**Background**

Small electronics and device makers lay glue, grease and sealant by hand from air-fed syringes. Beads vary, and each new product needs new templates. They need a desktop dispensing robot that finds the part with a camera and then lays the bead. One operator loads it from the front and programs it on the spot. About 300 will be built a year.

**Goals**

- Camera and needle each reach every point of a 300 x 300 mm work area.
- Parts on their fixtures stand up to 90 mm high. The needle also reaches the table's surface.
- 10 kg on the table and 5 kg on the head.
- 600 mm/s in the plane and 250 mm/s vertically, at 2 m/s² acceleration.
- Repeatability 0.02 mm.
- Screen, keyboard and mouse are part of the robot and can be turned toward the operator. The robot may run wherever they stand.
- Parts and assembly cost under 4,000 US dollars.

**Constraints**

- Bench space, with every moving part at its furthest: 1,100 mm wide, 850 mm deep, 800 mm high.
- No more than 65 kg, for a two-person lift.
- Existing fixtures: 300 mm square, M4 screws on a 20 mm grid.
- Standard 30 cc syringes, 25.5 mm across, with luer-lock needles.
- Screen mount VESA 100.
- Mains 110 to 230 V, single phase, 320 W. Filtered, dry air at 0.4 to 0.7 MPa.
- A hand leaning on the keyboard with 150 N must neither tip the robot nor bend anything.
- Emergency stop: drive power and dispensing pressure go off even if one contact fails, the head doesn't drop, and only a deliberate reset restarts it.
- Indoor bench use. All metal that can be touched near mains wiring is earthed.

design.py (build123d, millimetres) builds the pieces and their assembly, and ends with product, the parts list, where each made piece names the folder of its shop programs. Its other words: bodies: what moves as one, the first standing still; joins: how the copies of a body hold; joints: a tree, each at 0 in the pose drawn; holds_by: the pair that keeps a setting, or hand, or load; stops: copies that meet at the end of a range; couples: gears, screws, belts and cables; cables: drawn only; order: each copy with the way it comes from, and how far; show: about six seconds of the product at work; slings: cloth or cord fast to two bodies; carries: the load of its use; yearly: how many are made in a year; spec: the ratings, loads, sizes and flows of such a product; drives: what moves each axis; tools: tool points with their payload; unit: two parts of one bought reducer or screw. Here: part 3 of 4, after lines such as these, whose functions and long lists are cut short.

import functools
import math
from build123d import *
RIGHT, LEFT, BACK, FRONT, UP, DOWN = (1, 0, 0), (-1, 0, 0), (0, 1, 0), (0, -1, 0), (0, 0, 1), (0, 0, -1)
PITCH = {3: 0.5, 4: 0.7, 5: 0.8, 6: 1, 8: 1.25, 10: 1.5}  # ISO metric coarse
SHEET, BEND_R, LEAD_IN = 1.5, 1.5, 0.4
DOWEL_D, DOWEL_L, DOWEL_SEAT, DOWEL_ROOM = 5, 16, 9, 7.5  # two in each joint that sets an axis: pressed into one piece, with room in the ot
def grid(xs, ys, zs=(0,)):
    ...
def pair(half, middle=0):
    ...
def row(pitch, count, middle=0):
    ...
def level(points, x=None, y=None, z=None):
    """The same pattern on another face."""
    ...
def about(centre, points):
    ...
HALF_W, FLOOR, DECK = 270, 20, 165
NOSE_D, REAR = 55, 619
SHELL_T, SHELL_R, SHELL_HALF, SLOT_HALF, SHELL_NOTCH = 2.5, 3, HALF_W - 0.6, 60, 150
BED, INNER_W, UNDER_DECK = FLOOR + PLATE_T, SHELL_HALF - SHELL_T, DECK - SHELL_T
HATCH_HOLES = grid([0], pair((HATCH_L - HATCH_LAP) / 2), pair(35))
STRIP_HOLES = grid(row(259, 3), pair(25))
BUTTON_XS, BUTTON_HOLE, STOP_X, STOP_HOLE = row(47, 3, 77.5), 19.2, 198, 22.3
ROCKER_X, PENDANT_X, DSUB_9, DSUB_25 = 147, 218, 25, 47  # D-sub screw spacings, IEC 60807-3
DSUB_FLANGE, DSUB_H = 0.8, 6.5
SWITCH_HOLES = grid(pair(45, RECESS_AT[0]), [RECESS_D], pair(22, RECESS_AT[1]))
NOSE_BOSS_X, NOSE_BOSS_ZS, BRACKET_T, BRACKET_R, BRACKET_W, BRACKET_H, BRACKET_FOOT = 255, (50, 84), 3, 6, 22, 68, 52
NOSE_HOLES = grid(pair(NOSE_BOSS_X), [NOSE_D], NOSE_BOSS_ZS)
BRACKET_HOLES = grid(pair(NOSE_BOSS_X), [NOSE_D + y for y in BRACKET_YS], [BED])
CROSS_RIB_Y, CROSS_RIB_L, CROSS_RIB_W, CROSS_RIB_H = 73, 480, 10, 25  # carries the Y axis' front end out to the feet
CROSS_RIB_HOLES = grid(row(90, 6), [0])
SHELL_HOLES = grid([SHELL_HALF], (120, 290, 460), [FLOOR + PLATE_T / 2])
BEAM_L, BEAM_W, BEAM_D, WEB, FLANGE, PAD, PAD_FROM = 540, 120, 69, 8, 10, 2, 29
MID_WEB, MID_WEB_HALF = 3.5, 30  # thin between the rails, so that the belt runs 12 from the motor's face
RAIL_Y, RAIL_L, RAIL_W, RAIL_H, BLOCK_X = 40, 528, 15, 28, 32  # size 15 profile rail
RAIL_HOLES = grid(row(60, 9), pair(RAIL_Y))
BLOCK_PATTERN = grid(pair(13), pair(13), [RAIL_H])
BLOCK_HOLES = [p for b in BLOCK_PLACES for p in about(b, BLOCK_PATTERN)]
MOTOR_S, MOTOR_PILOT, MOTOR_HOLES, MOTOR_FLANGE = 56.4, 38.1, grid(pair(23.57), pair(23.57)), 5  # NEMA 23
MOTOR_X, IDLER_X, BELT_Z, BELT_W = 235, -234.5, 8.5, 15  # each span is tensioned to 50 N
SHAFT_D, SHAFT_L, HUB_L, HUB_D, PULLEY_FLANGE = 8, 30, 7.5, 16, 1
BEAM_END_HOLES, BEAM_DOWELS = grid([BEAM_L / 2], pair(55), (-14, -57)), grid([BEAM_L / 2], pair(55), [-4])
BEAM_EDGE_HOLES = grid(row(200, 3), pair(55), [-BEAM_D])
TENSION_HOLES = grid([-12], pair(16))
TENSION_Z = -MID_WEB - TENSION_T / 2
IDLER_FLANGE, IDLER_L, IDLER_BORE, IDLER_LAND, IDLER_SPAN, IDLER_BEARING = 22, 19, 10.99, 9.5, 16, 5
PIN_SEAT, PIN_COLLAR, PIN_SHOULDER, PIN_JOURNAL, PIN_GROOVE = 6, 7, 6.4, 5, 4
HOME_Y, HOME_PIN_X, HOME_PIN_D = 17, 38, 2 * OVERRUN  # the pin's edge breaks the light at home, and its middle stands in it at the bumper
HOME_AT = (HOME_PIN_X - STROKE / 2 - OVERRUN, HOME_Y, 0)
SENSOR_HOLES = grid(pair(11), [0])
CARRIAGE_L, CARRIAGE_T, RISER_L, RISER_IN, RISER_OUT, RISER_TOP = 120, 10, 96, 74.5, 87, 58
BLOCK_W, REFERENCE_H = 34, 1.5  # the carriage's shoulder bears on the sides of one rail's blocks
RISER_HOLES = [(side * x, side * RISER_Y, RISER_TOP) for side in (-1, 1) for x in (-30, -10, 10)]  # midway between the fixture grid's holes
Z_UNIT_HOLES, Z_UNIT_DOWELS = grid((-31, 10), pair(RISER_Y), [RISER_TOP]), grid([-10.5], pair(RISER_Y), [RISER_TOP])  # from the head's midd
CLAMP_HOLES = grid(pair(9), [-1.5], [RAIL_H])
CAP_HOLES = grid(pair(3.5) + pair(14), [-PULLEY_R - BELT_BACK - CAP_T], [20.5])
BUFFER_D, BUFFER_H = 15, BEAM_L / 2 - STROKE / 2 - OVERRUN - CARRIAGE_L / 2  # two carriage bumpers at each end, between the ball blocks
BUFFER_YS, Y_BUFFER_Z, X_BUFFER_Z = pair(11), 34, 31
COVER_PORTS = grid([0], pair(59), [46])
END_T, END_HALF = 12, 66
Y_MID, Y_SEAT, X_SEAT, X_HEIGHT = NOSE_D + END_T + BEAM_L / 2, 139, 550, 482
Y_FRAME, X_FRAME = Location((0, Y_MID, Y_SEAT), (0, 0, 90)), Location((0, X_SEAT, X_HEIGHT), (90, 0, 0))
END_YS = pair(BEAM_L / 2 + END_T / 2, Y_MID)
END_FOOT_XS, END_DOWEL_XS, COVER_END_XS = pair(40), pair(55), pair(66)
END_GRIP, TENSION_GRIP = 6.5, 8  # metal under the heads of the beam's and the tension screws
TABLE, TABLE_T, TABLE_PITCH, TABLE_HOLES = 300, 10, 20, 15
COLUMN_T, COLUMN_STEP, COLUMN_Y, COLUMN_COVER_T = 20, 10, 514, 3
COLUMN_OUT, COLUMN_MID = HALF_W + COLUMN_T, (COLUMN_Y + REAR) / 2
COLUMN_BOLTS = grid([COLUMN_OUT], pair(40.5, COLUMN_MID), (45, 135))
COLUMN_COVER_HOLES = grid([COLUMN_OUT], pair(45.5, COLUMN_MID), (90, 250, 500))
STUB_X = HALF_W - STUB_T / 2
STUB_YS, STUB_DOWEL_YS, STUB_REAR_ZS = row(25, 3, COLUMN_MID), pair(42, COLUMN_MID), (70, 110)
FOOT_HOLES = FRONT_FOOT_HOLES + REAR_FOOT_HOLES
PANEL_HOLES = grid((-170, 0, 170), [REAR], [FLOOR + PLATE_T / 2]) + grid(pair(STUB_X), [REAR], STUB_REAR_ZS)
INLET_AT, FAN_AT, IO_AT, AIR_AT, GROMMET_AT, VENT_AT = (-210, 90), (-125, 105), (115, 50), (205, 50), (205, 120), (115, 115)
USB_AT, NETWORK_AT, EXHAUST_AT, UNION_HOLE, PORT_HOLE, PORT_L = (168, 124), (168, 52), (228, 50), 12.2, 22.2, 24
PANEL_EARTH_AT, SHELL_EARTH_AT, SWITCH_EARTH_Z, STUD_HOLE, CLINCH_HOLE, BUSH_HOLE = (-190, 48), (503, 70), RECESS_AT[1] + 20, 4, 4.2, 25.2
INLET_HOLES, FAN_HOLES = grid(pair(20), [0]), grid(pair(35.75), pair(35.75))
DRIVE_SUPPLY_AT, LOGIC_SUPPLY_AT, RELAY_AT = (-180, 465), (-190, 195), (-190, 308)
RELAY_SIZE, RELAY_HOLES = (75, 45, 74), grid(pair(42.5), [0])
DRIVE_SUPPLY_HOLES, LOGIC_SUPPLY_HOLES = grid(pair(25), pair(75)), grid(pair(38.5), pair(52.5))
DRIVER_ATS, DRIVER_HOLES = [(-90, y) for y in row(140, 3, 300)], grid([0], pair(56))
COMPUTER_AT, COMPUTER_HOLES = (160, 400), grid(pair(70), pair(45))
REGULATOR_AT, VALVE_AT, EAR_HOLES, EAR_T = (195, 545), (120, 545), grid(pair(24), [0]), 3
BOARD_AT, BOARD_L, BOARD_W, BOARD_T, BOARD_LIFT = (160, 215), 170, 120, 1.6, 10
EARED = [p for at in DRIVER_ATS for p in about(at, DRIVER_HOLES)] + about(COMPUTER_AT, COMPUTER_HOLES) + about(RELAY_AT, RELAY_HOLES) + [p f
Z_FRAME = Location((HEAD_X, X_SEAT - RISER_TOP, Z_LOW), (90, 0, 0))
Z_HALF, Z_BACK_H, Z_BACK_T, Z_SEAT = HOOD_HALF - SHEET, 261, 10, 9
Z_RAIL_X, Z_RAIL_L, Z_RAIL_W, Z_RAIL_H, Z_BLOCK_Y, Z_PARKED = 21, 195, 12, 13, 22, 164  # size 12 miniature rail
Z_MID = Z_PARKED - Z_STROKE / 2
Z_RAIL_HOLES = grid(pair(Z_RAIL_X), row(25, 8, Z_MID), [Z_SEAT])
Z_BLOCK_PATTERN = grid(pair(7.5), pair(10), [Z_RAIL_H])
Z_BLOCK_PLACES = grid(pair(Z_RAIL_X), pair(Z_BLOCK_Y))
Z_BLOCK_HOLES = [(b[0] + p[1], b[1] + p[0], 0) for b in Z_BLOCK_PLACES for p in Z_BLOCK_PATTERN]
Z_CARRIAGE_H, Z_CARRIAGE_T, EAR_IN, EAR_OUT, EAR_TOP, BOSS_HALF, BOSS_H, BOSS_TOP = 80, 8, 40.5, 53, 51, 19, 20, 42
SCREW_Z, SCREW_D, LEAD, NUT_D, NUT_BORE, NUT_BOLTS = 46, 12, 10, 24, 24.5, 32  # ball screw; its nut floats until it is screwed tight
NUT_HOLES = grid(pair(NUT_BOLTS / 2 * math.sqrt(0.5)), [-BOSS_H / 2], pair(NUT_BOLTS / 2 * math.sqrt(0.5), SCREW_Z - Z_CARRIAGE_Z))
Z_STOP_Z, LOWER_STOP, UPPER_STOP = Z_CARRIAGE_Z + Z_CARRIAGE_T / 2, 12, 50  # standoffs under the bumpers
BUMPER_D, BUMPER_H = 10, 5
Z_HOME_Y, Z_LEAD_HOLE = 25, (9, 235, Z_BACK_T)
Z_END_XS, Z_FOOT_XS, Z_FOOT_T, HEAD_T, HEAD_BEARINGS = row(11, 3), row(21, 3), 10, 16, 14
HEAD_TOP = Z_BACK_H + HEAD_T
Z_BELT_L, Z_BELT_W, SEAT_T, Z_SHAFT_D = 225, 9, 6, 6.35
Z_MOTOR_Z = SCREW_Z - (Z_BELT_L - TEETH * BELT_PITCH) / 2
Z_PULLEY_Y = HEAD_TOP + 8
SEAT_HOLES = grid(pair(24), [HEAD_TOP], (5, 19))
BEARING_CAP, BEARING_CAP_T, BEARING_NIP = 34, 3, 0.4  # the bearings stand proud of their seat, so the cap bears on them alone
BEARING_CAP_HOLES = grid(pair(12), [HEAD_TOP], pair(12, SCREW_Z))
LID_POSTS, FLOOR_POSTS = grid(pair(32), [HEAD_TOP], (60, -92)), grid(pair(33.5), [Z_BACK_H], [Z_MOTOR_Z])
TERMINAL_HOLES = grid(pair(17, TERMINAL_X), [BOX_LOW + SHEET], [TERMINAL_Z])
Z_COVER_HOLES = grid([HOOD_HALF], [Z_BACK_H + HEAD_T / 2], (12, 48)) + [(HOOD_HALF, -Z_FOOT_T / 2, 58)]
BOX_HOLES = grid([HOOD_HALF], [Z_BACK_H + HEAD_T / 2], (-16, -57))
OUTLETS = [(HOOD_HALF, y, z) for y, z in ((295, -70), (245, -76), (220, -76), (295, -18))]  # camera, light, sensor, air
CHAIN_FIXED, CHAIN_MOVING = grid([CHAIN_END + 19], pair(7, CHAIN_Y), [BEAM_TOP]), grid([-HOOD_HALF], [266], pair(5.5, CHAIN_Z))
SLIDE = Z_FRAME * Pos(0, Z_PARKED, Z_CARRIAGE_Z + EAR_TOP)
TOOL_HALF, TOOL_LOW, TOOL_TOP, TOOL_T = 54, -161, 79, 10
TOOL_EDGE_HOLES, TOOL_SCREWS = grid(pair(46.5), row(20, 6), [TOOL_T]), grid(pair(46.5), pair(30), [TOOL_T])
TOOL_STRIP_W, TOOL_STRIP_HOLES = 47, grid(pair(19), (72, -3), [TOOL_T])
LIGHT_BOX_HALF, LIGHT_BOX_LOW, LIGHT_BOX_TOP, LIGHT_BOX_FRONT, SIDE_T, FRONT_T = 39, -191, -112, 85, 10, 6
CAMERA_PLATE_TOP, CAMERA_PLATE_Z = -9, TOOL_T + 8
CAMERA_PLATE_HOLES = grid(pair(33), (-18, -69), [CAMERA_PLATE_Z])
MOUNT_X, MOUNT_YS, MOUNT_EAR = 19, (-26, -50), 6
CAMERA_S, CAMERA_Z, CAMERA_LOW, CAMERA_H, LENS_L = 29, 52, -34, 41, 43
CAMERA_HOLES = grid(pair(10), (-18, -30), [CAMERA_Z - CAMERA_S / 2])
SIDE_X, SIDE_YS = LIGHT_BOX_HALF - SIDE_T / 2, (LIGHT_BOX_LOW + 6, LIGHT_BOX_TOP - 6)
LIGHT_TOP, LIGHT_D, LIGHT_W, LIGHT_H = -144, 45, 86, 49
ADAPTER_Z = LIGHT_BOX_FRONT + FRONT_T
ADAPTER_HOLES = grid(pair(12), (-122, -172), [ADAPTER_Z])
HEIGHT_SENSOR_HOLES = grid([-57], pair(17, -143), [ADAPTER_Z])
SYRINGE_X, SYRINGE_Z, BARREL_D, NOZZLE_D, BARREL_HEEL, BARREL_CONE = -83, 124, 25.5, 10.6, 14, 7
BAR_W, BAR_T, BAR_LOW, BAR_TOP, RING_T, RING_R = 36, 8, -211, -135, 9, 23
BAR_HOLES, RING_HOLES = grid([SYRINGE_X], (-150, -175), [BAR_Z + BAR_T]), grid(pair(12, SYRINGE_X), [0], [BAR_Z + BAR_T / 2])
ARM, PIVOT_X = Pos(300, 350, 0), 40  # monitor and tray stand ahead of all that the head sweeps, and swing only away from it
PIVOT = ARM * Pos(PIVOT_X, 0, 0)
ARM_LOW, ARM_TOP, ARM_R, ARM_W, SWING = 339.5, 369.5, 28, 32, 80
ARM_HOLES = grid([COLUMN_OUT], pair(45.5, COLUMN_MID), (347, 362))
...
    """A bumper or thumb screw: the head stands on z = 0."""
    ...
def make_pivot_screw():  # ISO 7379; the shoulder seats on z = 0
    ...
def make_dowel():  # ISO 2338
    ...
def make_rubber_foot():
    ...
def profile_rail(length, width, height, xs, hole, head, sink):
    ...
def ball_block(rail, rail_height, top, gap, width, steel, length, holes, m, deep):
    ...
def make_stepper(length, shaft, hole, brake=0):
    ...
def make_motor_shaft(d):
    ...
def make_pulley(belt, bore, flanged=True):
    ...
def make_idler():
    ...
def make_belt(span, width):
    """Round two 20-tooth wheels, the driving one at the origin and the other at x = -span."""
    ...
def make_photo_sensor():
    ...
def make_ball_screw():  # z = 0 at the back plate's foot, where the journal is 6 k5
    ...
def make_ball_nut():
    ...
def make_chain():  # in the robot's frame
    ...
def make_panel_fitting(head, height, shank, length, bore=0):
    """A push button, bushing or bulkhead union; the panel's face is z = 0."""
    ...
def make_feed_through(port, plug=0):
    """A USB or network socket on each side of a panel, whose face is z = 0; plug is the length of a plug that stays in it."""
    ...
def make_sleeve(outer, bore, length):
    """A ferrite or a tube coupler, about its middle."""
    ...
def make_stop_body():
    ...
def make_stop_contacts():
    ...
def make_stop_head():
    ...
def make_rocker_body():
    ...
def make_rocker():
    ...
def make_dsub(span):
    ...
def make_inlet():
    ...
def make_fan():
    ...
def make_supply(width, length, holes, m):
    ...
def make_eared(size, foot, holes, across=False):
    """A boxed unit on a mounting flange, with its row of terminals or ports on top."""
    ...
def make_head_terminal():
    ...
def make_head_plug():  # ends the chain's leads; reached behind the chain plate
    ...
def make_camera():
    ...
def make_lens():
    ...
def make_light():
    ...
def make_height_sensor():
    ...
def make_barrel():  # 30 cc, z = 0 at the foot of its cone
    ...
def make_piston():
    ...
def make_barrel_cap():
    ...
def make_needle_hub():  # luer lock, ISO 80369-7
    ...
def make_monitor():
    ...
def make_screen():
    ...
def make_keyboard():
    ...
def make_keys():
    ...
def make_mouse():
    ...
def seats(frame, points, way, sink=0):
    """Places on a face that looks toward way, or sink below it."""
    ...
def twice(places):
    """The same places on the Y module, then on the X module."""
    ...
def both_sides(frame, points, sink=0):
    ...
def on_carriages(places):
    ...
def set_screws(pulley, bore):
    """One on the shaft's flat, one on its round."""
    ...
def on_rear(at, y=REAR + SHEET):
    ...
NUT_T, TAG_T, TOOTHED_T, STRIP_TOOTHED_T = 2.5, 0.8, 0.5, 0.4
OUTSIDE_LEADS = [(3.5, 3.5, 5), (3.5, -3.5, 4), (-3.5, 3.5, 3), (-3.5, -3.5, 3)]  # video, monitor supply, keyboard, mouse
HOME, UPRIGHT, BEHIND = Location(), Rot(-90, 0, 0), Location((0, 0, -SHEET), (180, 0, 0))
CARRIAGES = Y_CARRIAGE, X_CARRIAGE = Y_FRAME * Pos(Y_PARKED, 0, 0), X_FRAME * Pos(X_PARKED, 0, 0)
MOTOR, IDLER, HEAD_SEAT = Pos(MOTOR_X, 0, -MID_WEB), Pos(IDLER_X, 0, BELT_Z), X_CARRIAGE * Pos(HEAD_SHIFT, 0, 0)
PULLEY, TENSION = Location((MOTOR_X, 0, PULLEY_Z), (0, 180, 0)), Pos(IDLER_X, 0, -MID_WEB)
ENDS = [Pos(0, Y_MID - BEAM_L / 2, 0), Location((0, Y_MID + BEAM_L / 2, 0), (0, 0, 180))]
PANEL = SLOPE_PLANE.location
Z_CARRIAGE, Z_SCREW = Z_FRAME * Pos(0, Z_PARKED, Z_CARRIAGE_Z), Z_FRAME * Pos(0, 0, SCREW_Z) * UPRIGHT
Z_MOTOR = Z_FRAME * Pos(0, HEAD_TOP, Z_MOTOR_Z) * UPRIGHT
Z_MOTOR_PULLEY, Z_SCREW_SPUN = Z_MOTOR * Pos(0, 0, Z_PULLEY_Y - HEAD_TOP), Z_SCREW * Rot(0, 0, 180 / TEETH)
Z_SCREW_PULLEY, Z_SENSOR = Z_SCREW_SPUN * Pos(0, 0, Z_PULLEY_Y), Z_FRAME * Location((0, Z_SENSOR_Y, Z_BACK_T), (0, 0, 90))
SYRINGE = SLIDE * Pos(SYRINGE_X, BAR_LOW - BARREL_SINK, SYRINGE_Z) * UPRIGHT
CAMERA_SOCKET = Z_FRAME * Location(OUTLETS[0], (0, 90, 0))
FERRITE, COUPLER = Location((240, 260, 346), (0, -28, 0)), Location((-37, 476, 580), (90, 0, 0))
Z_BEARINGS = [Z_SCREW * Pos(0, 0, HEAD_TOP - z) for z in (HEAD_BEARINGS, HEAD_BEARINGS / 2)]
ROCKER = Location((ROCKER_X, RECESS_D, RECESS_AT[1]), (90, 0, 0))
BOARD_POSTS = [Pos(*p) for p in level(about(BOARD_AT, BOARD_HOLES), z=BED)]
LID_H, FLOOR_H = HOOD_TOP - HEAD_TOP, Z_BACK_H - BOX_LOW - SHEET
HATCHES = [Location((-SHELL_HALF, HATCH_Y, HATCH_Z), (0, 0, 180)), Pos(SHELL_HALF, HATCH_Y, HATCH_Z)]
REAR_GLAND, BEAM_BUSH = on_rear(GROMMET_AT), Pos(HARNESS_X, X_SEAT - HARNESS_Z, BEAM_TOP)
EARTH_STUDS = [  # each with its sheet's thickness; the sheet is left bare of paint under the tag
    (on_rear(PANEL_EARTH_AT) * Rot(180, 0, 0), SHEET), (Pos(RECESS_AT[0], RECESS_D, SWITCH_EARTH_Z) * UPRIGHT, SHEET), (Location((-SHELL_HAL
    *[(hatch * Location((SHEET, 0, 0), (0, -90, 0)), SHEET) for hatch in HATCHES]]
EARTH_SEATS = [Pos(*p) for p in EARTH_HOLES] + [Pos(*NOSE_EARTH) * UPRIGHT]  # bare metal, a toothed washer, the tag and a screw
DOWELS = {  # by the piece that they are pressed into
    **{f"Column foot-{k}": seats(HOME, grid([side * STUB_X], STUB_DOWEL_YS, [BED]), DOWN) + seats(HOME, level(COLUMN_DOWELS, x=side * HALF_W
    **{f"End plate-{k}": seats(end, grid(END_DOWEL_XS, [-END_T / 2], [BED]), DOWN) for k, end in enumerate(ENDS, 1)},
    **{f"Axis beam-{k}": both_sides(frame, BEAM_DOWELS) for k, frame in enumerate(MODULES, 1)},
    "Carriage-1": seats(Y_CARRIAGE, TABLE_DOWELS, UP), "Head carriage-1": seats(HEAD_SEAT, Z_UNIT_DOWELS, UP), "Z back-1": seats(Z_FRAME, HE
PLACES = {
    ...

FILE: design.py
    "Dowel": [place * Pos(0, 0, -DOWEL_SEAT) for places in DOWELS.values() for place in places],
    "Home sensor": twice([Pos(*HOME_AT)]) + [Z_SENSOR],
    "Carriage bumper": [p for end in ENDS for p in seats(end, grid(BUFFER_YS, [0], [Y_SEAT + Y_BUFFER_Z]), BACK)] + both_sides(X_FRAME, grid([-HALF_W], BUFFER_YS, [X_BUFFER_Z])),
    "Bumper": seats(Z_FRAME, [(0, LOWER_STOP, Z_STOP_Z)], BACK) + seats(Z_FRAME, [(0, Z_BACK_H - UPPER_STOP, Z_STOP_Z)], FRONT),
    "Chain nut": seats(HOME, CHAIN_FIXED, DOWN, -SHEET), "Bush nut": [REAR_GLAND * BEHIND, BEAM_BUSH * BEHIND],
    "Side hatch": HATCHES, "Hatch nut": [p for hatch in HATCHES for p in seats(hatch, HATCH_HOLES, LEFT, -SHELL_T)],
    "Earth stud": [stud for stud, _ in EARTH_STUDS], "Earth tag": [stud * Pos(0, 0, t) for stud, t in EARTH_STUDS] + [seat * Pos(0, 0, TOOTHED_T) for seat in EARTH_SEATS],
    "Earth nut": [stud * Pos(0, 0, t + TAG_T) for stud, t in EARTH_STUDS], "Earth washer": EARTH_SEATS + both_sides(HOME, COLUMN_COVER_HOLES[:1], -COLUMN_COVER_T),
    "Disc spring": [PIVOT * Location((0, 0, z), (180 * k, 0, 0)) for k, z in enumerate(row(DISC_H, DISCS, ARM_TOP + PIVOT_L - DISCS * DISC_H / 2))],
    "Z rail": [Z_FRAME * Location((x, Z_MID, Z_SEAT), (0, 0, 90)) for x in pair(Z_RAIL_X)], "Z block": [Z_FRAME * Location((x, Z_PARKED + y, Z_SEAT), (0, 0, 90)) for x, y, _ in Z_BLOCK_PLACES],
    "Lower stop post": seats(Z_FRAME, [(0, 0, Z_STOP_Z)], BACK), "Upper stop post": seats(Z_FRAME, [(0, Z_BACK_H, Z_STOP_Z)], FRONT), "Thrust inner ring": Z_BEARINGS, "Thrust outer ring": Z_BEARINGS,
    "Lid standoff": seats(Z_FRAME, LID_POSTS, BACK), "Floor standoff": [Z_FRAME * Location(p, (90, 0, 0)) for p in FLOOR_POSTS],
    "Cable gland": seats(Z_FRAME, OUTLETS[1:3], RIGHT), "Air union": seats(Z_FRAME, OUTLETS[3:], RIGHT) + [on_rear(AIR_AT), on_rear(EXHAUST_AT)],
    "Socket nut": [place * BEHIND for place in (CAMERA_SOCKET, on_rear(USB_AT), on_rear(NETWORK_AT))],
    "Light box side": [SLIDE * Pos(x, 0, 0) for x in pair(SIDE_X)],
    "Thumb screw": seats(SLIDE, [(SYRINGE_X, BAR_TOP + RING_T / 2, SYRINGE_Z + BARREL_D / 2 + 14), (SYRINGE_X, BAR_LOW - RING_T / 2, SYRINGE_Z + NOZZLE_D / 2 + 14)], UP),
}
PLACES["Button nut"] = [place * BEHIND for place in PLACES["Push button"]]
PLACES["Gland nut"] = [place * BEHIND for place in PLACES["Cable gland"]]
PLACES["Union nut"] = [place * BEHIND for place in PLACES["Air union"]]
JACKS = [ROCKER * Pos(x, 0, 0) for x in pair(DSUB_9 / 2, PENDANT_X - ROCKER_X)] + [on_rear(IO_AT) * Pos(x, 0, 0) for x in pair(DSUB_25 / 2)]
PLACES["Jack screw"], PLACES["Jack nut"] = [place * Pos(0, 0, DSUB_FLANGE) for place in JACKS], [place * BEHIND for place in JACKS]
SCREWS = {  # set screws, the pivot screw and all screws on the moving axes go in with medium threadlocker
    "Foot screw": ("ISO4762 M6x12", seats(HOME, FOOT_HOLES, DOWN, -5.6)),
    "Rib screw": ("ISO4762 M5x16", seats(HOME, level(CROSS_RIB_HOLES, y=CROSS_RIB_Y, z=FLOOR), DOWN)),

    "End plate screw": ("ISO4762 M6x20", seats(HOME, grid(END_FOOT_XS, END_YS, [FLOOR]), DOWN)),
    "Column foot screw": ("ISO4762 M6x20", seats(HOME, grid(pair(STUB_X), STUB_YS, [FLOOR]), DOWN)),
    "Bracket screw": ("ISO4762 M5x10", seats(HOME, BRACKET_HOLES, UP, -BRACKET_T)),
    "Nose screw": ("ISO4762 M5x12", seats(HOME, NOSE_HOLES, BACK, -BRACKET_T)),
    "Strip screw": ("ISO7380 M3x6", seats(PANEL, STRIP_HOLES[1:], UP) + seats(PANEL, STRIP_HOLES[:1], UP, -STRIP_TOOTHED_T)),
    "Switch plate screw": ("ISO7380 M3x6", seats(HOME, SWITCH_HOLES, BACK, -SHEET)),
    "Shell screw": ("ISO7380 M4x10", both_sides(HOME, SHELL_HOLES)),
    "Hatch screw": ("ISO7380 M3x6", [p for hatch in HATCHES for p in seats(hatch, HATCH_HOLES, RIGHT, -SHEET)]),
    "Rear panel screw": ("ISO7380 M4x8", seats(HOME, PANEL_HOLES, BACK, -SHEET)),
    "Inlet screw": ("ISO7380 M3x8", seats(on_rear(INLET_AT), INLET_HOLES, UP, -3)),
    "Fan screw": ("ISO7380 M4x12", seats(on_rear(FAN_AT), FAN_HOLES, UP)),
    "Unit screw": ("ISO4762 M4x10", seats(HOME, level(EARED, z=BED + EAR_T), UP)),
    "Earth screw": ("ISO4762 M4x8", [seat * Pos(0, 0, TOOTHED_T + TAG_T) for seat in EARTH_SEATS]),
    "Drive supply screw": ("ISO4762 M4x12", seats(HOME, level(about(DRIVE_SUPPLY_AT, DRIVE_SUPPLY_HOLES), z=FLOOR), DOWN)),
    "Logic supply screw": ("ISO4762 M3x10", seats(HOME, level(about(LOGIC_SUPPLY_AT, LOGIC_SUPPLY_HOLES), z=FLOOR), DOWN)),
    "Board screw": ("ISO7380 M3x6", [p * Pos(0, 0, BOARD_LIFT + BOARD_T) for p in BOARD_POSTS]),
    "Cover end screw": ("ISO7380 M4x8", seats(HOME, grid(COVER_END_XS, END_YS, [UNDER_DECK]), DOWN)),
    "Y cover screw": ("ISO4762 M4x16", [p for end in ENDS for p in seats(end, [(y, -END_T, Y_SEAT + z) for _, y, z in COVER_PORTS], FRONT, 4.5)]),
    "Table screw": ("ISO4762 M5x12", seats(Y_CARRIAGE, RISER_HOLES, UP, 5.5 - TABLE_T)),
    "Rail screw": ("ISO4762 M4x16", twice(seats(HOME, RAIL_HOLES, UP, 5.3 - RAIL_W))),
    "Motor screw": ("ISO7380 M5x10", twice(seats(MOTOR, MOTOR_HOLES, UP, -MID_WEB))),
    "Set screw": ("ISO4026 M4x4", twice(set_screws(PULLEY, SHAFT_D)) + set_screws(Z_MOTOR_PULLEY, Z_SHAFT_D) + set_screws(Z_SCREW_PULLEY, 6)),
    "Lock screw": ("ISO4762 M4x12", twice(seats(TENSION, TENSION_HOLES, UP, -MID_WEB))),
    "Tension screw": ("ISO4762 M4x30", twice(seats(HOME, [(-BEAM_L / 2, 0, TENSION_Z)], LEFT, -TENSION_GRIP))),
    "Sensor screw": ("ISO7380 M3x8", [p for s in PLACES["Home sensor"] for p in seats(s, SENSOR_HOLES, UP, -2.5)]),
    "Cap screw": ("ISO4762 M3x16", on_carriages(seats(HOME, CAP_HOLES, FRONT))),
    "Clamp screw": ("ISO4762 M4x16", on_carriages(seats(HOME, CLAMP_HOLES, UP, 4.5 - CARRIAGE_T))),
    "Block screw": ("ISO4762 M4x10", on_carriages(seats(HOME, BLOCK_HOLES, UP, 4.5 - CARRIAGE_T))),
    "Beam screw": ("ISO4762 M5x16", twice(both_sides(HOME, BEAM_END_HOLES, -END_GRIP))),
    "Column bolt": ("ISO4762 M8x30", both_sides(HOME, COLUMN_BOLTS, 9)),
    "Column cover screw": ("ISO7380 M4x10", both_sides(HOME, COLUMN_COVER_HOLES[1:], -COLUMN_COVER_T) + both_sides(HOME, COLUMN_COVER_HOLES[:1], -COLUMN_COVER_T - TOOTHED_T)),
    "X cover screw": ("ISO7380 M4x12", both_sides(X_FRAME, level(COVER_PORTS, x=COLUMN_OUT), -COLUMN_COVER_T)),
    "Beam back screw": ("ISO7380 M4x8", seats(X_FRAME, BEAM_EDGE_HOLES, DOWN, -SHEET)),
    "Chain screw": ("ISO7380 M3x8", seats(HOME, CHAIN_FIXED, UP, -2) + seats(Z_FRAME, CHAIN_MOVING, LEFT, -2)),
    "Z unit screw": ("ISO4762 M5x40", seats(HEAD_SEAT, level(Z_UNIT_HOLES, z=RAIL_H), DOWN)),
    "Z rail screw": ("ISO4762 M3x10", seats(Z_FRAME, Z_RAIL_HOLES, UP, -3.5)),
    "Z block screw": ("ISO4762 M3x8", seats(Z_CARRIAGE, Z_BLOCK_HOLES, UP, 3 - Z_CARRIAGE_T)),
    "Z foot screw": ("ISO4762 M4x12", seats(Z_FRAME, grid(Z_FOOT_XS, [-Z_FOOT_T], [Z_BACK_T / 2]), FRONT, 4.5)),
    "Head plate screw": ("ISO4762 M4x16", seats(Z_FRAME, grid(Z_END_XS, [HEAD_TOP], [Z_BACK_T / 2]), BACK, 7)),
    "Ball nut screw": ("ISO4762 M4x20", seats(Z_CARRIAGE, NUT_HOLES, FRONT, -10)),
    "Bearing cap screw": ("ISO7380 M3x10", seats(Z_FRAME, BEARING_CAP_HOLES, BACK, -BEARING_CAP_T)),
    "Z motor screw": ("ISO4762 M5x10", seats(Z_MOTOR, MOTOR_HOLES, DOWN, -MOTOR_FLANGE)),
    "Seat screw": ("ISO4762 M4x12", seats(Z_FRAME, SEAT_HOLES, BACK, -SEAT_T)),
    "Z cover screw": ("ISO7380 M3x6", both_sides(Z_FRAME, Z_COVER_HOLES)),
    "Motor box screw": ("ISO7380 M3x6", both_sides(Z_FRAME, BOX_HOLES)),
    "Lid screw": ("ISO7380 M3x6", seats(Z_FRAME, LID_POSTS, BACK, -LID_H - SHEET)),
    "Floor screw": ("ISO7380 M3x6", seats(Z_FRAME, FLOOR_POSTS, FRONT, -FLOOR_H - SHEET)),
    "Terminal screw": ("ISO7380 M3x6", seats(Z_FRAME, TERMINAL_HOLES, FRONT, -SHEET)),
    "Tool plate screw": ("ISO4762 M5x12", seats(SLIDE, TOOL_SCREWS, UP, 5.5)),
    "Tool strip screw": ("ISO7380 M3x6", seats(SLIDE, TOOL_STRIP_HOLES, UP, -SHEET)),
    "Camera plate screw": ("ISO4762 M4x10", seats(SLIDE, CAMERA_PLATE_HOLES, UP, 4.5)),
    "Mount screw": ("ISO4762 M3x12", seats(SLIDE, grid(pair(MOUNT_X), MOUNT_YS, [CAMERA_PLATE_Z + MOUNT_EAR]), UP)),
    "Camera screw": ("ISO4762 M3x12", seats(SLIDE, level(CAMERA_HOLES, z=CAMERA_PLATE_Z), DOWN, 11.5)),
    "Box rear screw": ("ISO4762 M3x10", seats(SLIDE, grid(pair(SIDE_X), SIDE_YS, [TOOL_T]), DOWN, 3.2)),
    "Box front screw": ("ISO4762 M3x8", seats(SLIDE, grid(pair(SIDE_X), SIDE_YS, [ADAPTER_Z]), UP, 3.2)),
    "Light screw": ("ISO4762 M4x40", seats(SLIDE, grid(pair(SIDE_X), [LIGHT_BOX_TOP], [CAMERA_Z]), BACK)),
    "Adapter screw": ("ISO4762 M3x12", seats(SLIDE, ADAPTER_HOLES, DOWN, -FRONT_T)),
    "Height sensor screw": ("ISO4762 M3x30", seats(SLIDE, HEIGHT_SENSOR_HOLES, DOWN, -25)),
    "Bar screw": ("ISO4762 M4x10", seats(SLIDE, BAR_HOLES, UP, 4.5)),
    "Ring screw": ("ISO4762 M3x16", seats(SLIDE, level(RING_HOLES, y=BAR_TOP + RING_T), BACK) + seats(SLIDE, level(RING_HOLES, y=BAR_LOW - RING_T), FRONT)),
    "Arm screw": ("ISO4762 M6x50", seats(HOME, ARM_HOLES, RIGHT, -COLUMN_COVER_T - ARM_W)),
    "Post screw": ("ISO7380 M6x16", seats(ARM, POST_HOLES, FRONT)),
    "Monitor screw": ("ISO7380 M4x10", seats(ARM, VESA_HOLES, BACK, -POST_T)),
}
PLACES.update({name: places for name, (_, places) in SCREWS.items()})


def copies(name, piece):
    return [place * piece for place in PLACES[name]]


def screws(name):
    return copies(name, make_screw(SCREWS[name][0]))


if __name__ == "__main__":
    assembly = Compound(children=[
        HOME * make_base_plate(),  # Base plate-1
        Pos(0, CROSS_RIB_Y, BED) * make_cross_rib(),  # Cross rib-1
        *copies("Dowel", make_dowel()),  # Dowel
        HOME * make_nose(),  # Nose-1
        PANEL * make_control_strip(),  # Control strip-1
        PANEL * Pos(*STRIP_HOLES[0]) * make_ring(6, 3.2, STRIP_TOOTHED_T),  # Strip washer-1
        HOME * make_switch_plate(),  # Switch plate-1
        *copies("Nose bracket", make_nose_bracket()),  # Nose bracket
        HOME * make_shell(),  # Shell-1
        *copies("Side hatch", make_side_hatch()),  # Side hatch
        *copies("Hatch nut", make_clinch_nut()),  # Hatch nut
        HOME * make_rear_panel(),  # Rear panel-1
        *copies("End plate", make_end_plate()),  # End plate
        *copies("Cover end", make_cover_end()),  # Cover end
        *copies("Column foot", make_column_foot()),  # Column foot
        *copies("Rubber foot", make_rubber_foot()),  # Rubber foot
        *copies("Push button", make_panel_fitting(22, 2, 19, 28)),  # Push button
        *copies("Button nut", make_hexagon(22, 19, NUT_T)),  # Button nut
        PANEL * Pos(STOP_X, 0, 0) * make_stop_body(),  # Stop body-1
        PANEL * Pos(STOP_X, 0, 0) * make_stop_head(),  # Stop head-1
        PANEL * Pos(STOP_X, 0, 0) * BEHIND * make_hexagon(26, 22, NUT_T),  # Stop nut-1
        PANEL * Pos(STOP_X, 0, 0) * make_stop_contacts(),  # Stop contacts-1
        ROCKER * make_rocker_body(),  # Rocker body-1
        ROCKER * make_rocker(),  # Rocker-1
        ROCKER * Pos(PENDANT_X - ROCKER_X, 0, 0) * make_dsub(DSUB_9),  # Pendant socket-1
        on_rear(IO_AT) * make_dsub(DSUB_25),  # IO socket-1
        *copies("Jack screw", make_hexagon(4.8, 3, 5, 6)),  # Jack screw
        *copies("Jack nut", make_hexagon(5.5, 3, 2.4)),  # Jack nut
        on_rear(USB_AT) * make_feed_through((13, 6)),  # USB socket-1
        on_rear(NETWORK_AT) * make_feed_through((12, 10)),  # Network socket-1
        CAMERA_SOCKET * make_feed_through((10, 16), 22),  # Camera socket-1
        *copies("Socket nut", make_hexagon(26, 22, NUT_T)),  # Socket nut
        on_rear(INLET_AT) * make_inlet(),  # Mains inlet-1
        *copies("Inlet nut", make_clinch_nut()),  # Inlet nut
        on_rear(FAN_AT, REAR) * Rot(180, 0, 0) * make_fan(),  # Fan-1
        REAR_GLAND * make_gland(30, 30, 25, 8, OUTSIDE_LEADS),  # Rear gland-1
        BEAM_BUSH * make_panel_fitting(30, 3, 25, 8, 19),  # Cable bush-1
        *copies("Bush nut", make_hexagon(30, 25, 3.5)),  # Bush nut
        Pos(*DRIVE_SUPPLY_AT, BED) * make_supply(115, 215, DRIVE_SUPPLY_HOLES, 4),  # Drive supply-1
        Pos(*LOGIC_SUPPLY_AT, BED) * Rot(0, 0, 180) * make_supply(97, 129, LOGIC_SUPPLY_HOLES, 3),  # Logic supply-1
        *copies("Stepper driver", make_eared((34, 102, 75.5), (34, 120), DRIVER_HOLES)),  # Stepper driver
        Pos(*RELAY_AT, BED) * make_eared(RELAY_SIZE, (95, 30), RELAY_HOLES, across=True),  # Stop relay-1
        Pos(*COMPUTER_AT, BED) * make_eared((128, 130, 48), (152, 110), COMPUTER_HOLES),  # Computer-1
        Pos(*REGULATOR_AT, BED) * make_eared((36, 50, 80), (58, 30), EAR_HOLES),  # Air regulator-1
        Pos(*VALVE_AT, BED) * make_eared((30, 64, 42), (58, 30), EAR_HOLES),  # Dispense valve-1
        *copies("Earth tag", make_ring(9, 4.3, TAG_T)),  # Earth tag
        *copies("Earth washer", make_ring(8, 4.3, TOOTHED_T)),  # Earth washer
        *copies("Earth stud", make_ring(STUD_HOLE, 0, 10)),  # Earth stud
        *copies("Earth nut", make_flange_nut()),  # Earth nut
        Pos(*BOARD_AT, BED + BOARD_LIFT) * make_motion_board(),  # Motion board-1
        *copies("Board standoff", make_hexagon(5.5, 3, BOARD_LIFT, 6)),  # Board standoff
        *copies("Axis beam", make_axis_beam()),  # Axis beam
        *copies("Rail", profile_rail(RAIL_L, RAIL_W, RAIL_W, [x for x, _, _ in RAIL_HOLES[::2]], 4.5, 7.5, 5.3)),  # Rail
        *copies("Ball block", ball_block(RAIL_W, RAIL_W, RAIL_H, 4.3, BLOCK_W, 39.4, 61.4, BLOCK_PATTERN, 4, 5)),  # Ball block
        *copies("Stepper motor", make_stepper(56, SHAFT_D, 5)),  # Stepper motor
        *copies("Motor shaft", make_motor_shaft(SHAFT_D)),  # Motor shaft
        *copies("Drive pulley", make_pulley(BELT_W, SHAFT_D)),  # Drive pulley
        *copies("Long belt", make_belt(MOTOR_X - IDLER_X, BELT_W)),  # Long belt
        *copies("Tension block", make_tension_block()),  # Tension block
        *copies("Idler pin", make_idler_pin()),  # Idler pin
        *copies("Idler", make_idler()),  # Idler
        *copies("Idler inner ring", make_ring(6.9, PIN_JOURNAL, IDLER_BEARING)),  # Idler inner ring
        *copies("Idler outer ring", make_ring(11, 7.1, IDLER_BEARING)),  # Idler outer ring
        *copies("Idler spacer", make_ring(6.8, 5.1, IDLER_SPAN - 10)),  # Idler spacer
        *copies("Idler clip", make_e_clip()),  # Idler clip
        Y_CARRIAGE * make_carriage(),  # Carriage-1
        X_CARRIAGE * make_head_carriage(),  # Head carriage-1
        *copies("Belt clamp", make_belt_clamp()),  # Belt clamp
        *copies("Clamp cap", make_clamp_cap()),  # Clamp cap
        *copies("Home pin", make_ring(HOME_PIN_D, 2.4, 32)),  # Home pin
        *copies("Home sensor", make_photo_sensor()),  # Home sensor
        *copies("Carriage bumper", make_headed(BUFFER_D, BUFFER_H, 4, 6)),  # Carriage bumper
        *copies("Bumper", make_headed(BUMPER_D, BUMPER_H, 4, 6)),  # Bumper
        Y_FRAME * make_y_cover(),  # Y cover-1
        Y_CARRIAGE * Pos(0, 0, RISER_TOP) * make_table(),  # Table-1
        HOME * make_left_column(),  # Left column-1
        HOME * make_right_column(),  # Right column-1
        Pos(-COLUMN_OUT - COLUMN_COVER_T, 0, 0) * make_left_column_cover(),  # Left column cover-1
        Pos(COLUMN_OUT, 0, 0) * make_right_column_cover(),  # Right column cover-1
        X_FRAME * make_x_cover(),  # X cover-1
        HOME * make_beam_back(),  # Beam back-1
        *copies("Chain nut", make_clinch_nut()),  # Chain nut
        HOME * make_chain(),  # Cable chain-1
        Z_FRAME * make_z_back(),  # Z back-1
        Z_FRAME * make_z_foot(),  # Z foot-1
        Z_FRAME * make_head_plate(),  # Head plate-1
        Z_FRAME * make_bearing_cap(),  # Bearing cap-1
        Z_FRAME * make_motor_seat(),  # Motor seat-1
        Z_FRAME * make_z_cover(),  # Z cover-1
        Z_FRAME * make_motor_box(),  # Motor box-1
        Z_FRAME * make_chain_plate(),  # Chain plate-1
        Z_FRAME * make_hood_lid(),  # Hood lid-1
        Z_FRAME * make_box_floor(),  # Box floor-1
        Z_FRAME * make_head_terminal(),  # Head terminal-1
        Z_FRAME * make_head_plug(),  # Head plug-1
        *copies("Z rail", profile_rail(Z_RAIL_L, Z_RAIL_W, 8, [y - Z_MID for _, y, _ in Z_RAIL_HOLES[:8]], 3.5, 6, 4.5)),  # Z rail
        *copies("Z block", ball_block(Z_RAIL_W, 8, Z_RAIL_H, 3, 27, 21.7, 34.7, Z_BLOCK_PATTERN, 3, 3.5)),  # Z block
        *copies("Lower stop post", make_hexagon(7, 4, LOWER_STOP, 8)),  # Lower stop post
        *copies("Upper stop post", make_hexagon(7, 4, UPPER_STOP, 8)),  # Upper stop post
        Z_SCREW_SPUN * make_ball_screw(),  # Ball screw-1
        Z_SCREW * Location((0, 0, Z_PARKED - BOSS_H / 2), (0, 180, 0)) * make_ball_nut(),  # Ball nut-1
        *copies("Thrust inner ring", make_ring(12.5, 8, 7)),  # Thrust inner ring
        *copies("Thrust outer ring", make_ring(22, 12.7, 7)),  # Thrust outer ring
        Z_SCREW * Pos(0, 0, -6) * make_ring(10.2, 6, 6),  # Foot inner ring-1
        Z_SCREW * Pos(0, 0, -6) * make_ring(19, 10.4, 6),  # Foot outer ring-1
        Z_SCREW * Pos(0, 0, HEAD_TOP) * make_ring(11, 8.1, 1),  # Screw spacer-1
        Z_SCREW * Pos(0, 0, HEAD_TOP + 1) * make_hexagon(14, 8, 6.5),  # Screw nut-1
        Z_SCREW_PULLEY * make_pulley(Z_BELT_W, 6, flanged=False),  # Screw pulley-1
        Z_MOTOR * make_stepper(41, Z_SHAFT_D, 5.1, 29),  # Z motor-1
        Z_MOTOR * make_motor_shaft(Z_SHAFT_D),  # Z motor shaft-1
        Z_MOTOR_PULLEY * make_pulley(Z_BELT_W, Z_SHAFT_D),  # Z motor pulley-1
        Z_MOTOR_PULLEY * Location((0, 0, HUB_L + PULLEY_FLANGE + 1 + Z_BELT_W / 2), (0, 0, 90)) * make_belt(SCREW_Z - Z_MOTOR_Z, Z_BELT_W),  # Z belt-1
        *copies("Lid standoff", make_hexagon(5.5, 3, LID_H, 6)),  # Lid standoff
        *copies("Floor standoff", make_hexagon(5.5, 3, FLOOR_H, 6)),  # Floor standoff
        *copies("Cable gland", make_gland(15, 21, 12, 8, [(0, 0, 6.5)])),  # Cable gland
        *copies("Air union", make_panel_fitting(14, 12, 12, 10, 4.2)),  # Air union
        *copies("Gland nut", make_hexagon(15, 12, 2.8)),  # Gland nut
        *copies("Union nut", make_hexagon(14, 12, NUT_T)),  # Union nut
        Z_CARRIAGE * make_z_carriage(),  # Z carriage-1
        Z_CARRIAGE * Pos(0, Z_HOME_Y, Z_CARRIAGE_T - 14) * make_ring(HOME_PIN_D, 2.4, 14),  # Z home pin-1
        SLIDE * make_tool_plate(),  # Tool plate-1
        SLIDE * make_tool_strip(),  # Tool strip-1
        SLIDE * make_camera_plate(),  # Camera plate-1
        SLIDE * make_camera_mount(),  # Camera mount-1
        SLIDE * make_camera(),  # Camera-1
        SLIDE * Location((0, CAMERA_LOW, CAMERA_Z), (90, 0, 0)) * make_lens(),  # Lens-1
        *copies("Light box side", make_light_box_side()),  # Light box side
        SLIDE * make_light_box_front(),  # Light box front-1
        SLIDE * make_light(),  # Light-1
        SLIDE * make_adapter_plate(),  # Adapter plate-1
        SLIDE * make_height_sensor(),  # Height sensor-1
        SLIDE * make_syringe_bar(),  # Syringe bar-1
        SLIDE * make_upper_ring(),  # Upper ring-1
        SLIDE * make_lower_ring(),  # Lower ring-1
        *copies("Thumb screw", make_headed(11, 7, 4, 14)),  # Thumb screw
        SYRINGE * make_barrel(),  # Barrel-1
        SYRINGE * make_piston(),  # Piston-1
        SYRINGE * make_barrel_cap(),  # Barrel cap-1
        SYRINGE * make_needle_hub(),  # Needle hub-1
        SYRINGE * Pos(0, 0, -36) * make_ring(0.8, 0.5, 16),  # Needle-1
        COUPLER * make_sleeve(9, 4.1, 26),  # Tube coupler-1
        PIVOT * make_arm_bracket(),  # Arm bracket-1
        PIVOT * Pos(0, STOP_R, ARM_TOP - STOP_SEAT) * make_ring(STOP_D, 0, STOP_L),  # Stop pin-1
        PIVOT * make_friction_washer(),  # Friction washer-1
        PIVOT * Pos(0, 0, SWIVEL_TOP) * make_ring(24, PIVOT_D + 0.1, THRUST_T),  # Thrust washer-1
        PIVOT * Pos(0, 0, SWIVEL_TOP + THRUST_T) * make_ring(28, 15, WASHER_T),  # Pivot washer-1
        *copies("Disc spring", make_disc_spring()),  # Disc spring
        PIVOT * Pos(0, 0, ARM_TOP) * make_pivot_screw(),  # Pivot screw-1
        PIVOT * make_swivel(),  # Swivel-1
        ARM * make_monitor_post(),  # Monitor post-1
        ARM * make_tray(),  # Tray-1
        ARM * make_monitor(),  # Monitor-1
        ARM * make_screen(),  # Screen-1
        FERRITE * make_sleeve(13, 4.1, 22),  # Ferrite-1
        ARM * Pos(*KEYBOARD_AT) * make_keyboard(),  # Keyboard-1
        ARM * Pos(*KEYBOARD_AT) * make_keys(),  # Keys-1

        ARM * Location(MOUSE_AT, (0, 0, 10)) * make_mouse(),  # Mouse-1
        *screws("Foot screw"),  # Foot screw
        *screws("Rib screw"),  # Rib screw
        *screws("End plate screw"),  # End plate screw
        *screws("Column foot screw"),  # Column foot screw
        *screws("Bracket screw"),  # Bracket screw
        *screws("Nose screw"),  # Nose screw
        *screws("Strip screw"),  # Strip screw
        *screws("Switch plate screw"),  # Switch plate screw
        *screws("Shell screw"),  # Shell screw
        *screws("Hatch screw"),  # Hatch screw
        *screws("Rear panel screw"),  # Rear panel screw
        *screws("Inlet screw"),  # Inlet screw
        *screws("Fan screw"),  # Fan screw
        *screws("Unit screw"),  # Unit screw
        *screws("Earth screw"),  # Earth screw
        *screws("Drive supply screw"),  # Drive supply screw
        *screws("Logic supply screw"),  # Logic supply screw
        *screws("Board screw"),  # Board screw
        *screws("Cover end screw"),  # Cover end screw
        *screws("Y cover screw"),  # Y cover screw
        *screws("Table screw"),  # Table screw
        *screws("Rail screw"),  # Rail screw
        *screws("Motor screw"),  # Motor screw
        *screws("Set screw"),  # Set screw
        *screws("Lock screw"),  # Lock screw
        *screws("Tension screw"),  # Tension screw
        *screws("Sensor screw"),  # Sensor screw
        *screws("Cap screw"),  # Cap screw
        *screws("Clamp screw"),  # Clamp screw
        *screws("Block screw"),  # Block screw
        *screws("Beam screw"),  # Beam screw
        *screws("Column bolt"),  # Column bolt
        *screws("Column cover screw"),  # Column cover screw
        *screws("X cover screw"),  # X cover screw
        *screws("Beam back screw"),  # Beam back screw
        *screws("Chain screw"),  # Chain screw
        *screws("Z unit screw"),  # Z unit screw
        *screws("Z rail screw"),  # Z rail screw
        *screws("Z block screw"),  # Z block screw
        *screws("Z foot screw"),  # Z foot screw
        *screws("Head plate screw"),  # Head plate screw
        *screws("Ball nut screw"),  # Ball nut screw
        *screws("Bearing cap screw"),  # Bearing cap screw
        *screws("Z motor screw"),  # Z motor screw
        *screws("Seat screw"),  # Seat screw
        *screws("Z cover screw"),  # Z cover screw
        *screws("Motor box screw"),  # Motor box screw
        *screws("Lid screw"),  # Lid screw
        *screws("Floor screw"),  # Floor screw
        *screws("Terminal screw"),  # Terminal screw
        *screws("Tool plate screw"),  # Tool plate screw
        *screws("Tool strip screw"),  # Tool strip screw
        *screws("Camera plate screw"),  # Camera plate screw
        *screws("Mount screw"),  # Mount screw
        *screws("Camera screw"),  # Camera screw
        *screws("Box rear screw"),  # Box rear screw
        *screws("Box front screw"),  # Box front screw
        *screws("Light screw"),  # Light screw
        *screws("Adapter screw"),  # Adapter screw
        *screws("Height sensor screw"),  # Height sensor screw
        *screws("Bar screw"),  # Bar screw
        *screws("Ring screw"),  # Ring screw
        *screws("Arm screw"),  # Arm screw
        *screws("Post screw"),  # Post screw
        *screws("Monitor screw"),  # Monitor screw
    ])


# ================================================================ Product
def ids(*names, part=0, of=1):
    """The copies of these pieces; with of, only that share of each (0 is the Y module, 1 the X module)."""
    counts = [len(PLACES.get(name, [0])) // of for name in names]
    return [f"{name}-{part * n + k + 1}" for name, n in zip(names, counts) for k in range(n)]


def toward(frame, way=UP):
    return [round(v, 6) for v in (frame * Pos(*way)).position - frame.position]


def spot(frame, point=(0, 0, 0)):
    return [round(v, 3) for v in (frame * Pos(*point)).position]


def put(what, way, travel=60):
    return {"put": what if isinstance(what, list) else [what], "from": list(way), "travel": travel}


def each(names, way, travel=60):
    return [put(name, way, travel) for name in names]


def driven(*names, part=0, of=1):
    """Screws and studs go in along their own axes; those that point the same way share a step."""
    steps = {}
    for name in names:
        for copy in ids(name, part=part, of=of):
            steps.setdefault((name, *toward(PLACES[name][int(copy.rpartition("-")[2]) - 1])), []).append(copy)
    return [put(group, key[1:], int(SCREWS[key[0]][0].rpartition("x")[2]) + 14 if key[0] in SCREWS else 20) for key, group in steps.items()]


def dowels_in(*holders):
    owners = [holder for holder, places in DOWELS.items() for _ in places]
    return [copy for copy, owner in zip(ids("Dowel"), owners) if owner in holders]


def pinned(holder):
    """The steps that press a piece's dowels in, two at a time."""
    pins = dowels_in(holder)
    return [put(pins[k:k + 2], toward(DOWELS[holder][k]), 20) for k in range(0, len(pins), 2)]


def group(name, *steps):
    return {"group": name, "steps": [s for step in steps for s in (step if isinstance(step, list) else [step])]}


def made(material, finish, *names):
    return {name: {"folder": name.lower().replace(" ", "_"), "material": material, "finish": finish} for name in names}


def bought(what, material, finish, grams, threads=(), **more):
    return {"bought": what, "material": material, "finish": finish, "grams": grams, **({"threads": list(threads)} if threads else {}), **more}


def threads(points, way, m, depth, male=False, pitch=None):
    return [{"male": male, "d": m, "pitch": pitch or PITCH[m], "from": list(p), "to": [a - b * depth for a, b in zip(p, way)]} for p in points]


def standoff(length, m=3):
    return bought(f"hexagon standoff M{m} x {length:g}, male-female", "brass", "nickel", round(0.022 * m * m * length, 1),
                  threads([(0, 0, length)], UP, m, min(8, length - 1)) + threads([(0, 0, 0)], UP, m, 2 * m, True))


def barrel_thread(m, length, pitch=1):
    return threads([(0, 0, 0)], UP, m, length, True, pitch)


def panel_nut(m, material, grams, pitch=1, height=NUT_T):
    return bought(f"thin hexagon nut for panel fittings, M{m} x {pitch}", material, "nickel" if material == "brass" else "black plastic", grams, threads([(0, 0, 0)], DOWN, m, height, pitch=pitch))


def feed_through(what):
    return bought(f"panel feed-through socket M22 x 1, {what}", "PA6", "black plastic", 14, barrel_thread(22, 12))


def pulley(belt, bore, flanges="two flanges"):
    return bought(f"timing pulley HTD 3M, 20 teeth, {belt} mm belt, bore {bore}, {flanges}", "aluminium 6061", "aluminium", 13,
                  threads([(HUB_D / 2, 0, HUB_L / 2)], RIGHT, 4, (HUB_D - bore) / 2) + threads([(0, HUB_D / 2, HUB_L / 2)], BACK, 4, (HUB_D - bore) / 2))


ALU, STEEL, S355, WHITE, BRIGHT, BLACK = "aluminium 6061-T6", "steel DC01", "structural steel S355", "#ebe9e6 paint", "aluminium", "#17191b paint"
RAIL_15, RAIL_12 = f"profile rail and carriage 15, standard, {RAIL_L} long, two carriages, 11.4 kN", f"profile rail and carriage miniature 12, standard, {Z_RAIL_L} long, two carriages, 2.84 kN"
STEPPER, BRAKE_STEPPER = "NEMA stepper motor 23, 56 x 56, flange tapped M5, D shaft 8 x 30, 1.2 N m, 2.8 A", "NEMA stepper motor 23, 56 x 41, D shaft 6.35 x 30, 0.55 N m, 2.8 A, with 24 V power-off brake 0.5 N m"
BALL_SCREW, THRUST, KIT = "ball screw and nut 12 x 10, thread 260 long", "angular-contact ball bearing 708, 8 x 22 x 7", "30 cc dispensing syringe with piston, air adapter and luer-lock needle"
STOP, MAINS_SWITCH = "mushroom emergency stop with guard ring, 22 mm hole, twist release, 2 NC, 3 A", "KCD4 illuminated mains rocker switch, 2-pole, 16 A, 230 V"
MONITOR, KEYBOARD = "15 inch 4:3 monitor 24 V 20 W, VESA 100", "compact USB keyboard"
TERMINAL = "pluggable terminal block with keyed, latching plug, 12 ways, 160 V 8 A, M3 inserts"
PIECES = {
    **made(ALU, BRIGHT, "Base plate", "Cross rib", "End plate", "Column foot", "Axis beam", "Carriage", "Head carriage", "Belt clamp", "Clamp cap", "Tension block", "Table", "Z back", "Z foot", "Head plate",
           "Motor seat", "Z carriage", "Tool plate", "Camera plate", "Camera mount", "Light box side", "Light box front", "Syringe bar", "Upper ring", "Lower ring"),
    **made(ALU, WHITE, "Cover end", "Left column", "Right column"), **made(ALU, "#b9b694 paint", "Adapter plate"), **made(ALU, "black anodised aluminium", "Arm bracket", "Swivel"),
    **made("aluminium 6063-T6", WHITE, "Y cover", "X cover"), **made("aluminium A356", WHITE, "Nose"), **made("stainless steel 304", "stainless steel", "Control strip", "Bearing cap"),
    **made("aluminium 5052-H32", WHITE, "Shell", "Side hatch", "Left column cover", "Right column cover", "Beam back", "Z cover", "Motor box", "Chain plate", "Hood lid", "Box floor", "Tool strip"),
    **made(STEEL, WHITE, "Rear panel", "Switch plate"), **made(S355, "zinc steel", "Nose bracket"), **made(S355, BLACK, "Monitor post"), **made(STEEL, BLACK, "Tray"),
    **made("alloy steel 42CrMo4", "blackened steel", "Idler pin"), **made("PTFE", "white plastic", "Friction washer"), **made("FR4", "green", "Motion board"),
    **{name: {"bought": standard, "finish": "stainless steel"} for name, (standard, _) in SCREWS.items()},
    "Rubber foot": bought("rubber foot 38 x 20, screw hole M6, 36 kg", "rubber", "black rubber", 23),
    "Push button": bought("stainless push button, 19 mm hole, momentary, 2 NO, 24 V 1 A", "stainless steel", "chrome", 25, barrel_thread(19, 16)),
    "Button nut": panel_nut(19, "brass", 3), "Stop nut": panel_nut(22, "PA6", 0.7), "Union nut": panel_nut(12, "brass", 1.2), "Jack screw": standoff(5),
    "Bush nut": panel_nut(25, "brass", 8, 1.5, 3.5), "Gland nut": panel_nut(12, "brass", 2, 1.5, 2.8),
    "Stop body": bought(STOP, "PA6", "#f5961e plastic", 22, barrel_thread(22, 11)), "Stop contacts": bought(STOP, "PA6", "black plastic", 28), "Stop head": bought(STOP, "PA6", "#dc2832 plastic", 9),
    "Rocker body": bought(MAINS_SWITCH, "PA6", "black plastic", 12), "Rocker": bought(MAINS_SWITCH, "PC", "#d8281e plastic", 4),
    "Pendant socket": bought("D-sub socket, 9 pins", "steel", "dark grey metal", 7), "IO socket": bought("D-sub socket, 25 pins", "steel", "zinc steel", 13), "Jack nut": {"bought": "ISO4032 M3"},
    "USB socket": feed_through("USB-A on both sides"), "Network socket": feed_through("RJ45 on both sides"), "Socket nut": panel_nut(22, "PA6", 0.7),
    "Camera socket": feed_through("USB-A on both sides, with the camera lead's plug"), "Dowel": {"bought": f"ISO2338 {DOWEL_D}x{DOWEL_L}"},
    "Mains inlet": bought("IEC appliance inlet C14, 10 A, with 8 A slow fuse and filter, screwed", "PA6", "black plastic", 35),
    "Inlet nut": {"bought": "CLINCH M3"}, "Chain nut": {"bought": "CLINCH M3"}, "Hatch nut": {"bought": "CLINCH M3"}, "Earth stud": {"bought": "STUD M4x10"},
    "Fan": bought("axial fan 80 x 80 x 25, 24 V 2.4 W, 64 m3/h, M4 inserts", "PBT", "black plastic", 74, threads(FAN_HOLES, DOWN, 4, 25)),
    "Cable bush": bought("threaded cable bushing M25 x 1.5", "PA6", "black plastic", 4, barrel_thread(25, 8, 1.5)),
    "Rear gland": bought("split cable gland M25 x 1.5 with four-hole insert, for leads with plugs", "PA6", "black plastic", 18, barrel_thread(25, 8, 1.5)),
    "Drive supply": bought("switching power supply LRS-200-36, 110-230 V in, 36 V 5.9 A 212 W out", "aluminium", "aluminium", 660, threads(DRIVE_SUPPLY_HOLES, DOWN, 4, 5)),
    "Logic supply": bought("enclosed power supply 129 x 97 x 30, 110-230 V in, 24 V 4.5 A 108 W out", "aluminium", "aluminium", 340, threads(LOGIC_SUPPLY_HOLES, DOWN, 3, 2)),
    "Stepper driver": bought("microstep driver 20-50 V 4.2 A, with ready output", "aluminium", "black paint", 230),
    "Stop relay": bought("safety relay on a mounting foot, two channels, force-guided, monitored manual reset, coil 24 V 2.5 W, 4 contacts 250 V 8 A, two on each channel", "PC", "yellow plastic", 240),
    "Computer": bought("fanless vision computer 24 V 25 W", "aluminium", "dark grey paint", 850),
    "Air regulator": bought("electro-pneumatic regulator for filtered, dry air, 0.7 MPa, 24 V 3 W", "aluminium", "light grey paint", 250),
    "Dispense valve": bought("3/2 solenoid valve with timed suck-back and piped exhaust, 24 V 2.5 W", "aluminium", "aluminium", 130),
    "Earth washer": bought("toothed lock washer DIN 6798 A 4.3", "spring steel", "zinc steel", 0.13),
    "Strip washer": bought("toothed lock washer DIN 6798 A 3.2", "spring steel", "zinc steel", 0.06),
    "Earth tag": bought("earth ring terminal M4", "copper", "tin", 0.35), "Board standoff": standoff(BOARD_LIFT), "Lid standoff": standoff(LID_H), "Floor standoff": standoff(FLOOR_H),
    "Rail": bought(RAIL_15, "bearing steel", "ground steel", 765), "Ball block": bought(RAIL_15, "bearing steel", "ground steel", 180, threads(BLOCK_PATTERN, UP, 4, 5)),
    "Z rail": bought(RAIL_12, "bearing steel", "ground steel", 127), "Z block": bought(RAIL_12, "bearing steel", "ground steel", 34, threads(Z_BLOCK_PATTERN, UP, 3, 3.5)),
    "Stepper motor": bought(STEPPER, "laminated steel", "black paint", 690, threads(MOTOR_HOLES, UP, 5, MOTOR_FLANGE)), "Motor shaft": bought(STEPPER, "stainless steel 303", "ground steel", 13),
    "Z motor": bought(BRAKE_STEPPER, "laminated steel", "black paint", 700), "Z motor shaft": bought(BRAKE_STEPPER, "stainless steel 303", "ground steel", 8),
    "Drive pulley": pulley(BELT_W, SHAFT_D), "Z motor pulley": pulley(Z_BELT_W, Z_SHAFT_D), "Screw pulley": pulley(Z_BELT_W, 6, "no flanges"),
    "Idler": bought("toothed idler pulley HTD 3M, 20 teeth, 15 mm belt, two flanges, seats for two 685 bearings", "aluminium 6061", "aluminium", 9),
    "Long belt": bought("timing belt round-tooth 3 mm, 15 wide, 999 long, its ends butted in the clamp", "rubber", "black rubber", 33, flexible=True),
    "Z belt": bought("timing belt round-tooth 3 mm, 9 wide, endless, 225 long, 75 teeth", "rubber", "black rubber", 5, flexible=True),
    "Idler inner ring": {"bought": "BEARING 685"}, "Idler outer ring": {"bought": "BEARING 685"}, "Foot inner ring": {"bought": "BEARING 626"}, "Foot outer ring": {"bought": "BEARING 626"},
    "Thrust inner ring": bought(THRUST, "bearing steel", "ground steel", 4), "Thrust outer ring": bought(THRUST, "bearing steel", "ground steel", 8),
    "Idler spacer": bought("spacer sleeve 5 x 6.8 x 6", "steel", "zinc steel", 0.8), "Screw spacer": bought("spacer ring 8 x 11 x 1", "steel", "ground steel", 0.35),
    "Earth nut": bought("serrated flange nut M4, class 8, zinc plated", "steel", "zinc steel", 1.5, threads([(0, 0, 0)], DOWN, 4, 4.6)), "Idler clip": {"bought": "DIN6799 4"},
    "Screw nut": bought("bearing lock nut M8 x 1 with set screw, 14 across flats", "steel", "black steel", 6, threads([(0, 0, 0)], DOWN, 8, 6.5, pitch=1)),
    "Home pin": bought("slotted spring pin ISO 8752 4 x 32", "spring steel", "black steel", 2), "Z home pin": bought("slotted spring pin ISO 8752 4 x 14", "spring steel", "black steel", 0.9),
    "Stop pin": bought("hardened dowel pin ISO 8734 8 x 24", "bearing steel", "ground steel", 9.4),
    "Home sensor": bought("slotted photo sensor, 6 mm gap, 24 V 15 mA", "PBT", "black plastic", 3),
    "Carriage bumper": bought("urethane bumper 15 x 8, stud M4", "TPU", "black rubber", 3, threads([(0, 0, 0)], UP, 4, 6, True)),
    "Bumper": bought("urethane bumper 10 x 5, stud M4", "TPU", "black rubber", 1.5, threads([(0, 0, 0)], UP, 4, 6, True)),
    "Lower stop post": standoff(LOWER_STOP, 4), "Upper stop post": standoff(UPPER_STOP, 4),
    "Ball screw": bought(BALL_SCREW, "bearing steel", "bright steel", 230, threads([(0, 0, Z_PULLEY_Y - 0.5)], UP, 8, 7, True, 1)), "Ball nut": bought(BALL_SCREW, "bearing steel", "grey steel", 137),
    "Head terminal": bought(TERMINAL, "PA6", "green plastic", 18, threads(TERMINAL_HOLES, FRONT, 3, 7)), "Head plug": bought(TERMINAL, "PA6", "green plastic", 9),
    "Cable chain": bought("cable drag chain 18 x 22, radius 56, with end brackets", "PA6", "black plastic", 170, flexible=True),
    "Cable gland": bought("cable gland M12 x 1.5, cable 3.5 to 7 mm", "PA6", "black plastic", 4, barrel_thread(12, 8, 1.5)), "Air union": bought("push-in bulkhead union for 4 mm tube, M12 x 1", "brass", "nickel", 14, barrel_thread(12, 10)),
    "Camera": bought("USB industrial camera 29 x 29, 2048 x 1536, C mount, 5 V 3 W, with locking plug", "aluminium", BLACK, 85,
                     threads(CAMERA_HOLES, DOWN, 3, 5) + threads([(0, CAMERA_LOW, CAMERA_Z)], FRONT, 25.4, 5, pitch=0.794)),
    "Lens": bought("C-mount lens 25 mm", "aluminium", BLACK, 55, threads([(0, 0, 0)], UP, 25.4, 4, True, 0.794)),
    "Light": bought("coaxial and ring LED light, two channels, 24 V 6 W", "aluminium", BLACK, 210, threads(grid(pair(SIDE_X), [LIGHT_TOP], [CAMERA_Z]), BACK, 4, 10)),
    "Height sensor": bought("laser height sensor, 150 mm range, 24 V 1 W", "aluminium", "dark grey paint", 35),
    "Thumb screw": bought("knurled thumb screw M4 x 14", "steel", "black plastic", 3, threads([(0, 0, 0)], UP, 4, 14, True)),
    "Barrel": bought(KIT, "PP", "#f3f0f4 plastic", 13), "Piston": bought(KIT, "HDPE", "white plastic", 2), "Barrel cap": bought(KIT, "PP", "#cfccc9 plastic", 12),
    "Needle hub": bought(KIT, "PP", "#7fd0a5 plastic", 0.3), "Needle": bought(KIT, "stainless steel 304", "stainless steel", 0.04),
    "Tube coupler": bought("push-in straight coupler for 4 mm tube", "PBT", "#3f7fd0 plastic", 2), "Ferrite": bought("moulded ferrite sleeve 13 x 22 of the monitor's lead", "ferrite", "black plastic", 9),
    "Thrust washer": bought("thrust washer 12 x 24 x 1.5, PTFE on a steel back", "steel", "grey steel", 3.6),
    "Pivot washer": {"bought": "ISO7089 M14"}, "Disc spring": bought("disc spring DIN 2093 A 25, 2.05 high when free, fitted at 1.7", "spring steel 51CrV4", "dark grey metal", 4.4),
    "Pivot screw": bought("shoulder screw 12 x 40, M10", "alloy steel 12.9", "blackened steel", 58, threads([(0, 0, -3)], UP, 10, 13, True)),  # tightened to 10 N m
    "Monitor": bought(MONITOR, "ABS", "#23272b plastic", 1800, threads(VESA_HOLES, BACK, 4, 9)), "Screen": bought(MONITOR, "glass", "#56647f plastic", 200),
    "Keyboard": bought(KEYBOARD, "ABS", "#62665f plastic", 280), "Keys": bought(KEYBOARD, "ABS", "#34383a plastic", 110), "Mouse": bought("USB mouse", "ABS", "#23272b plastic", 80),
}
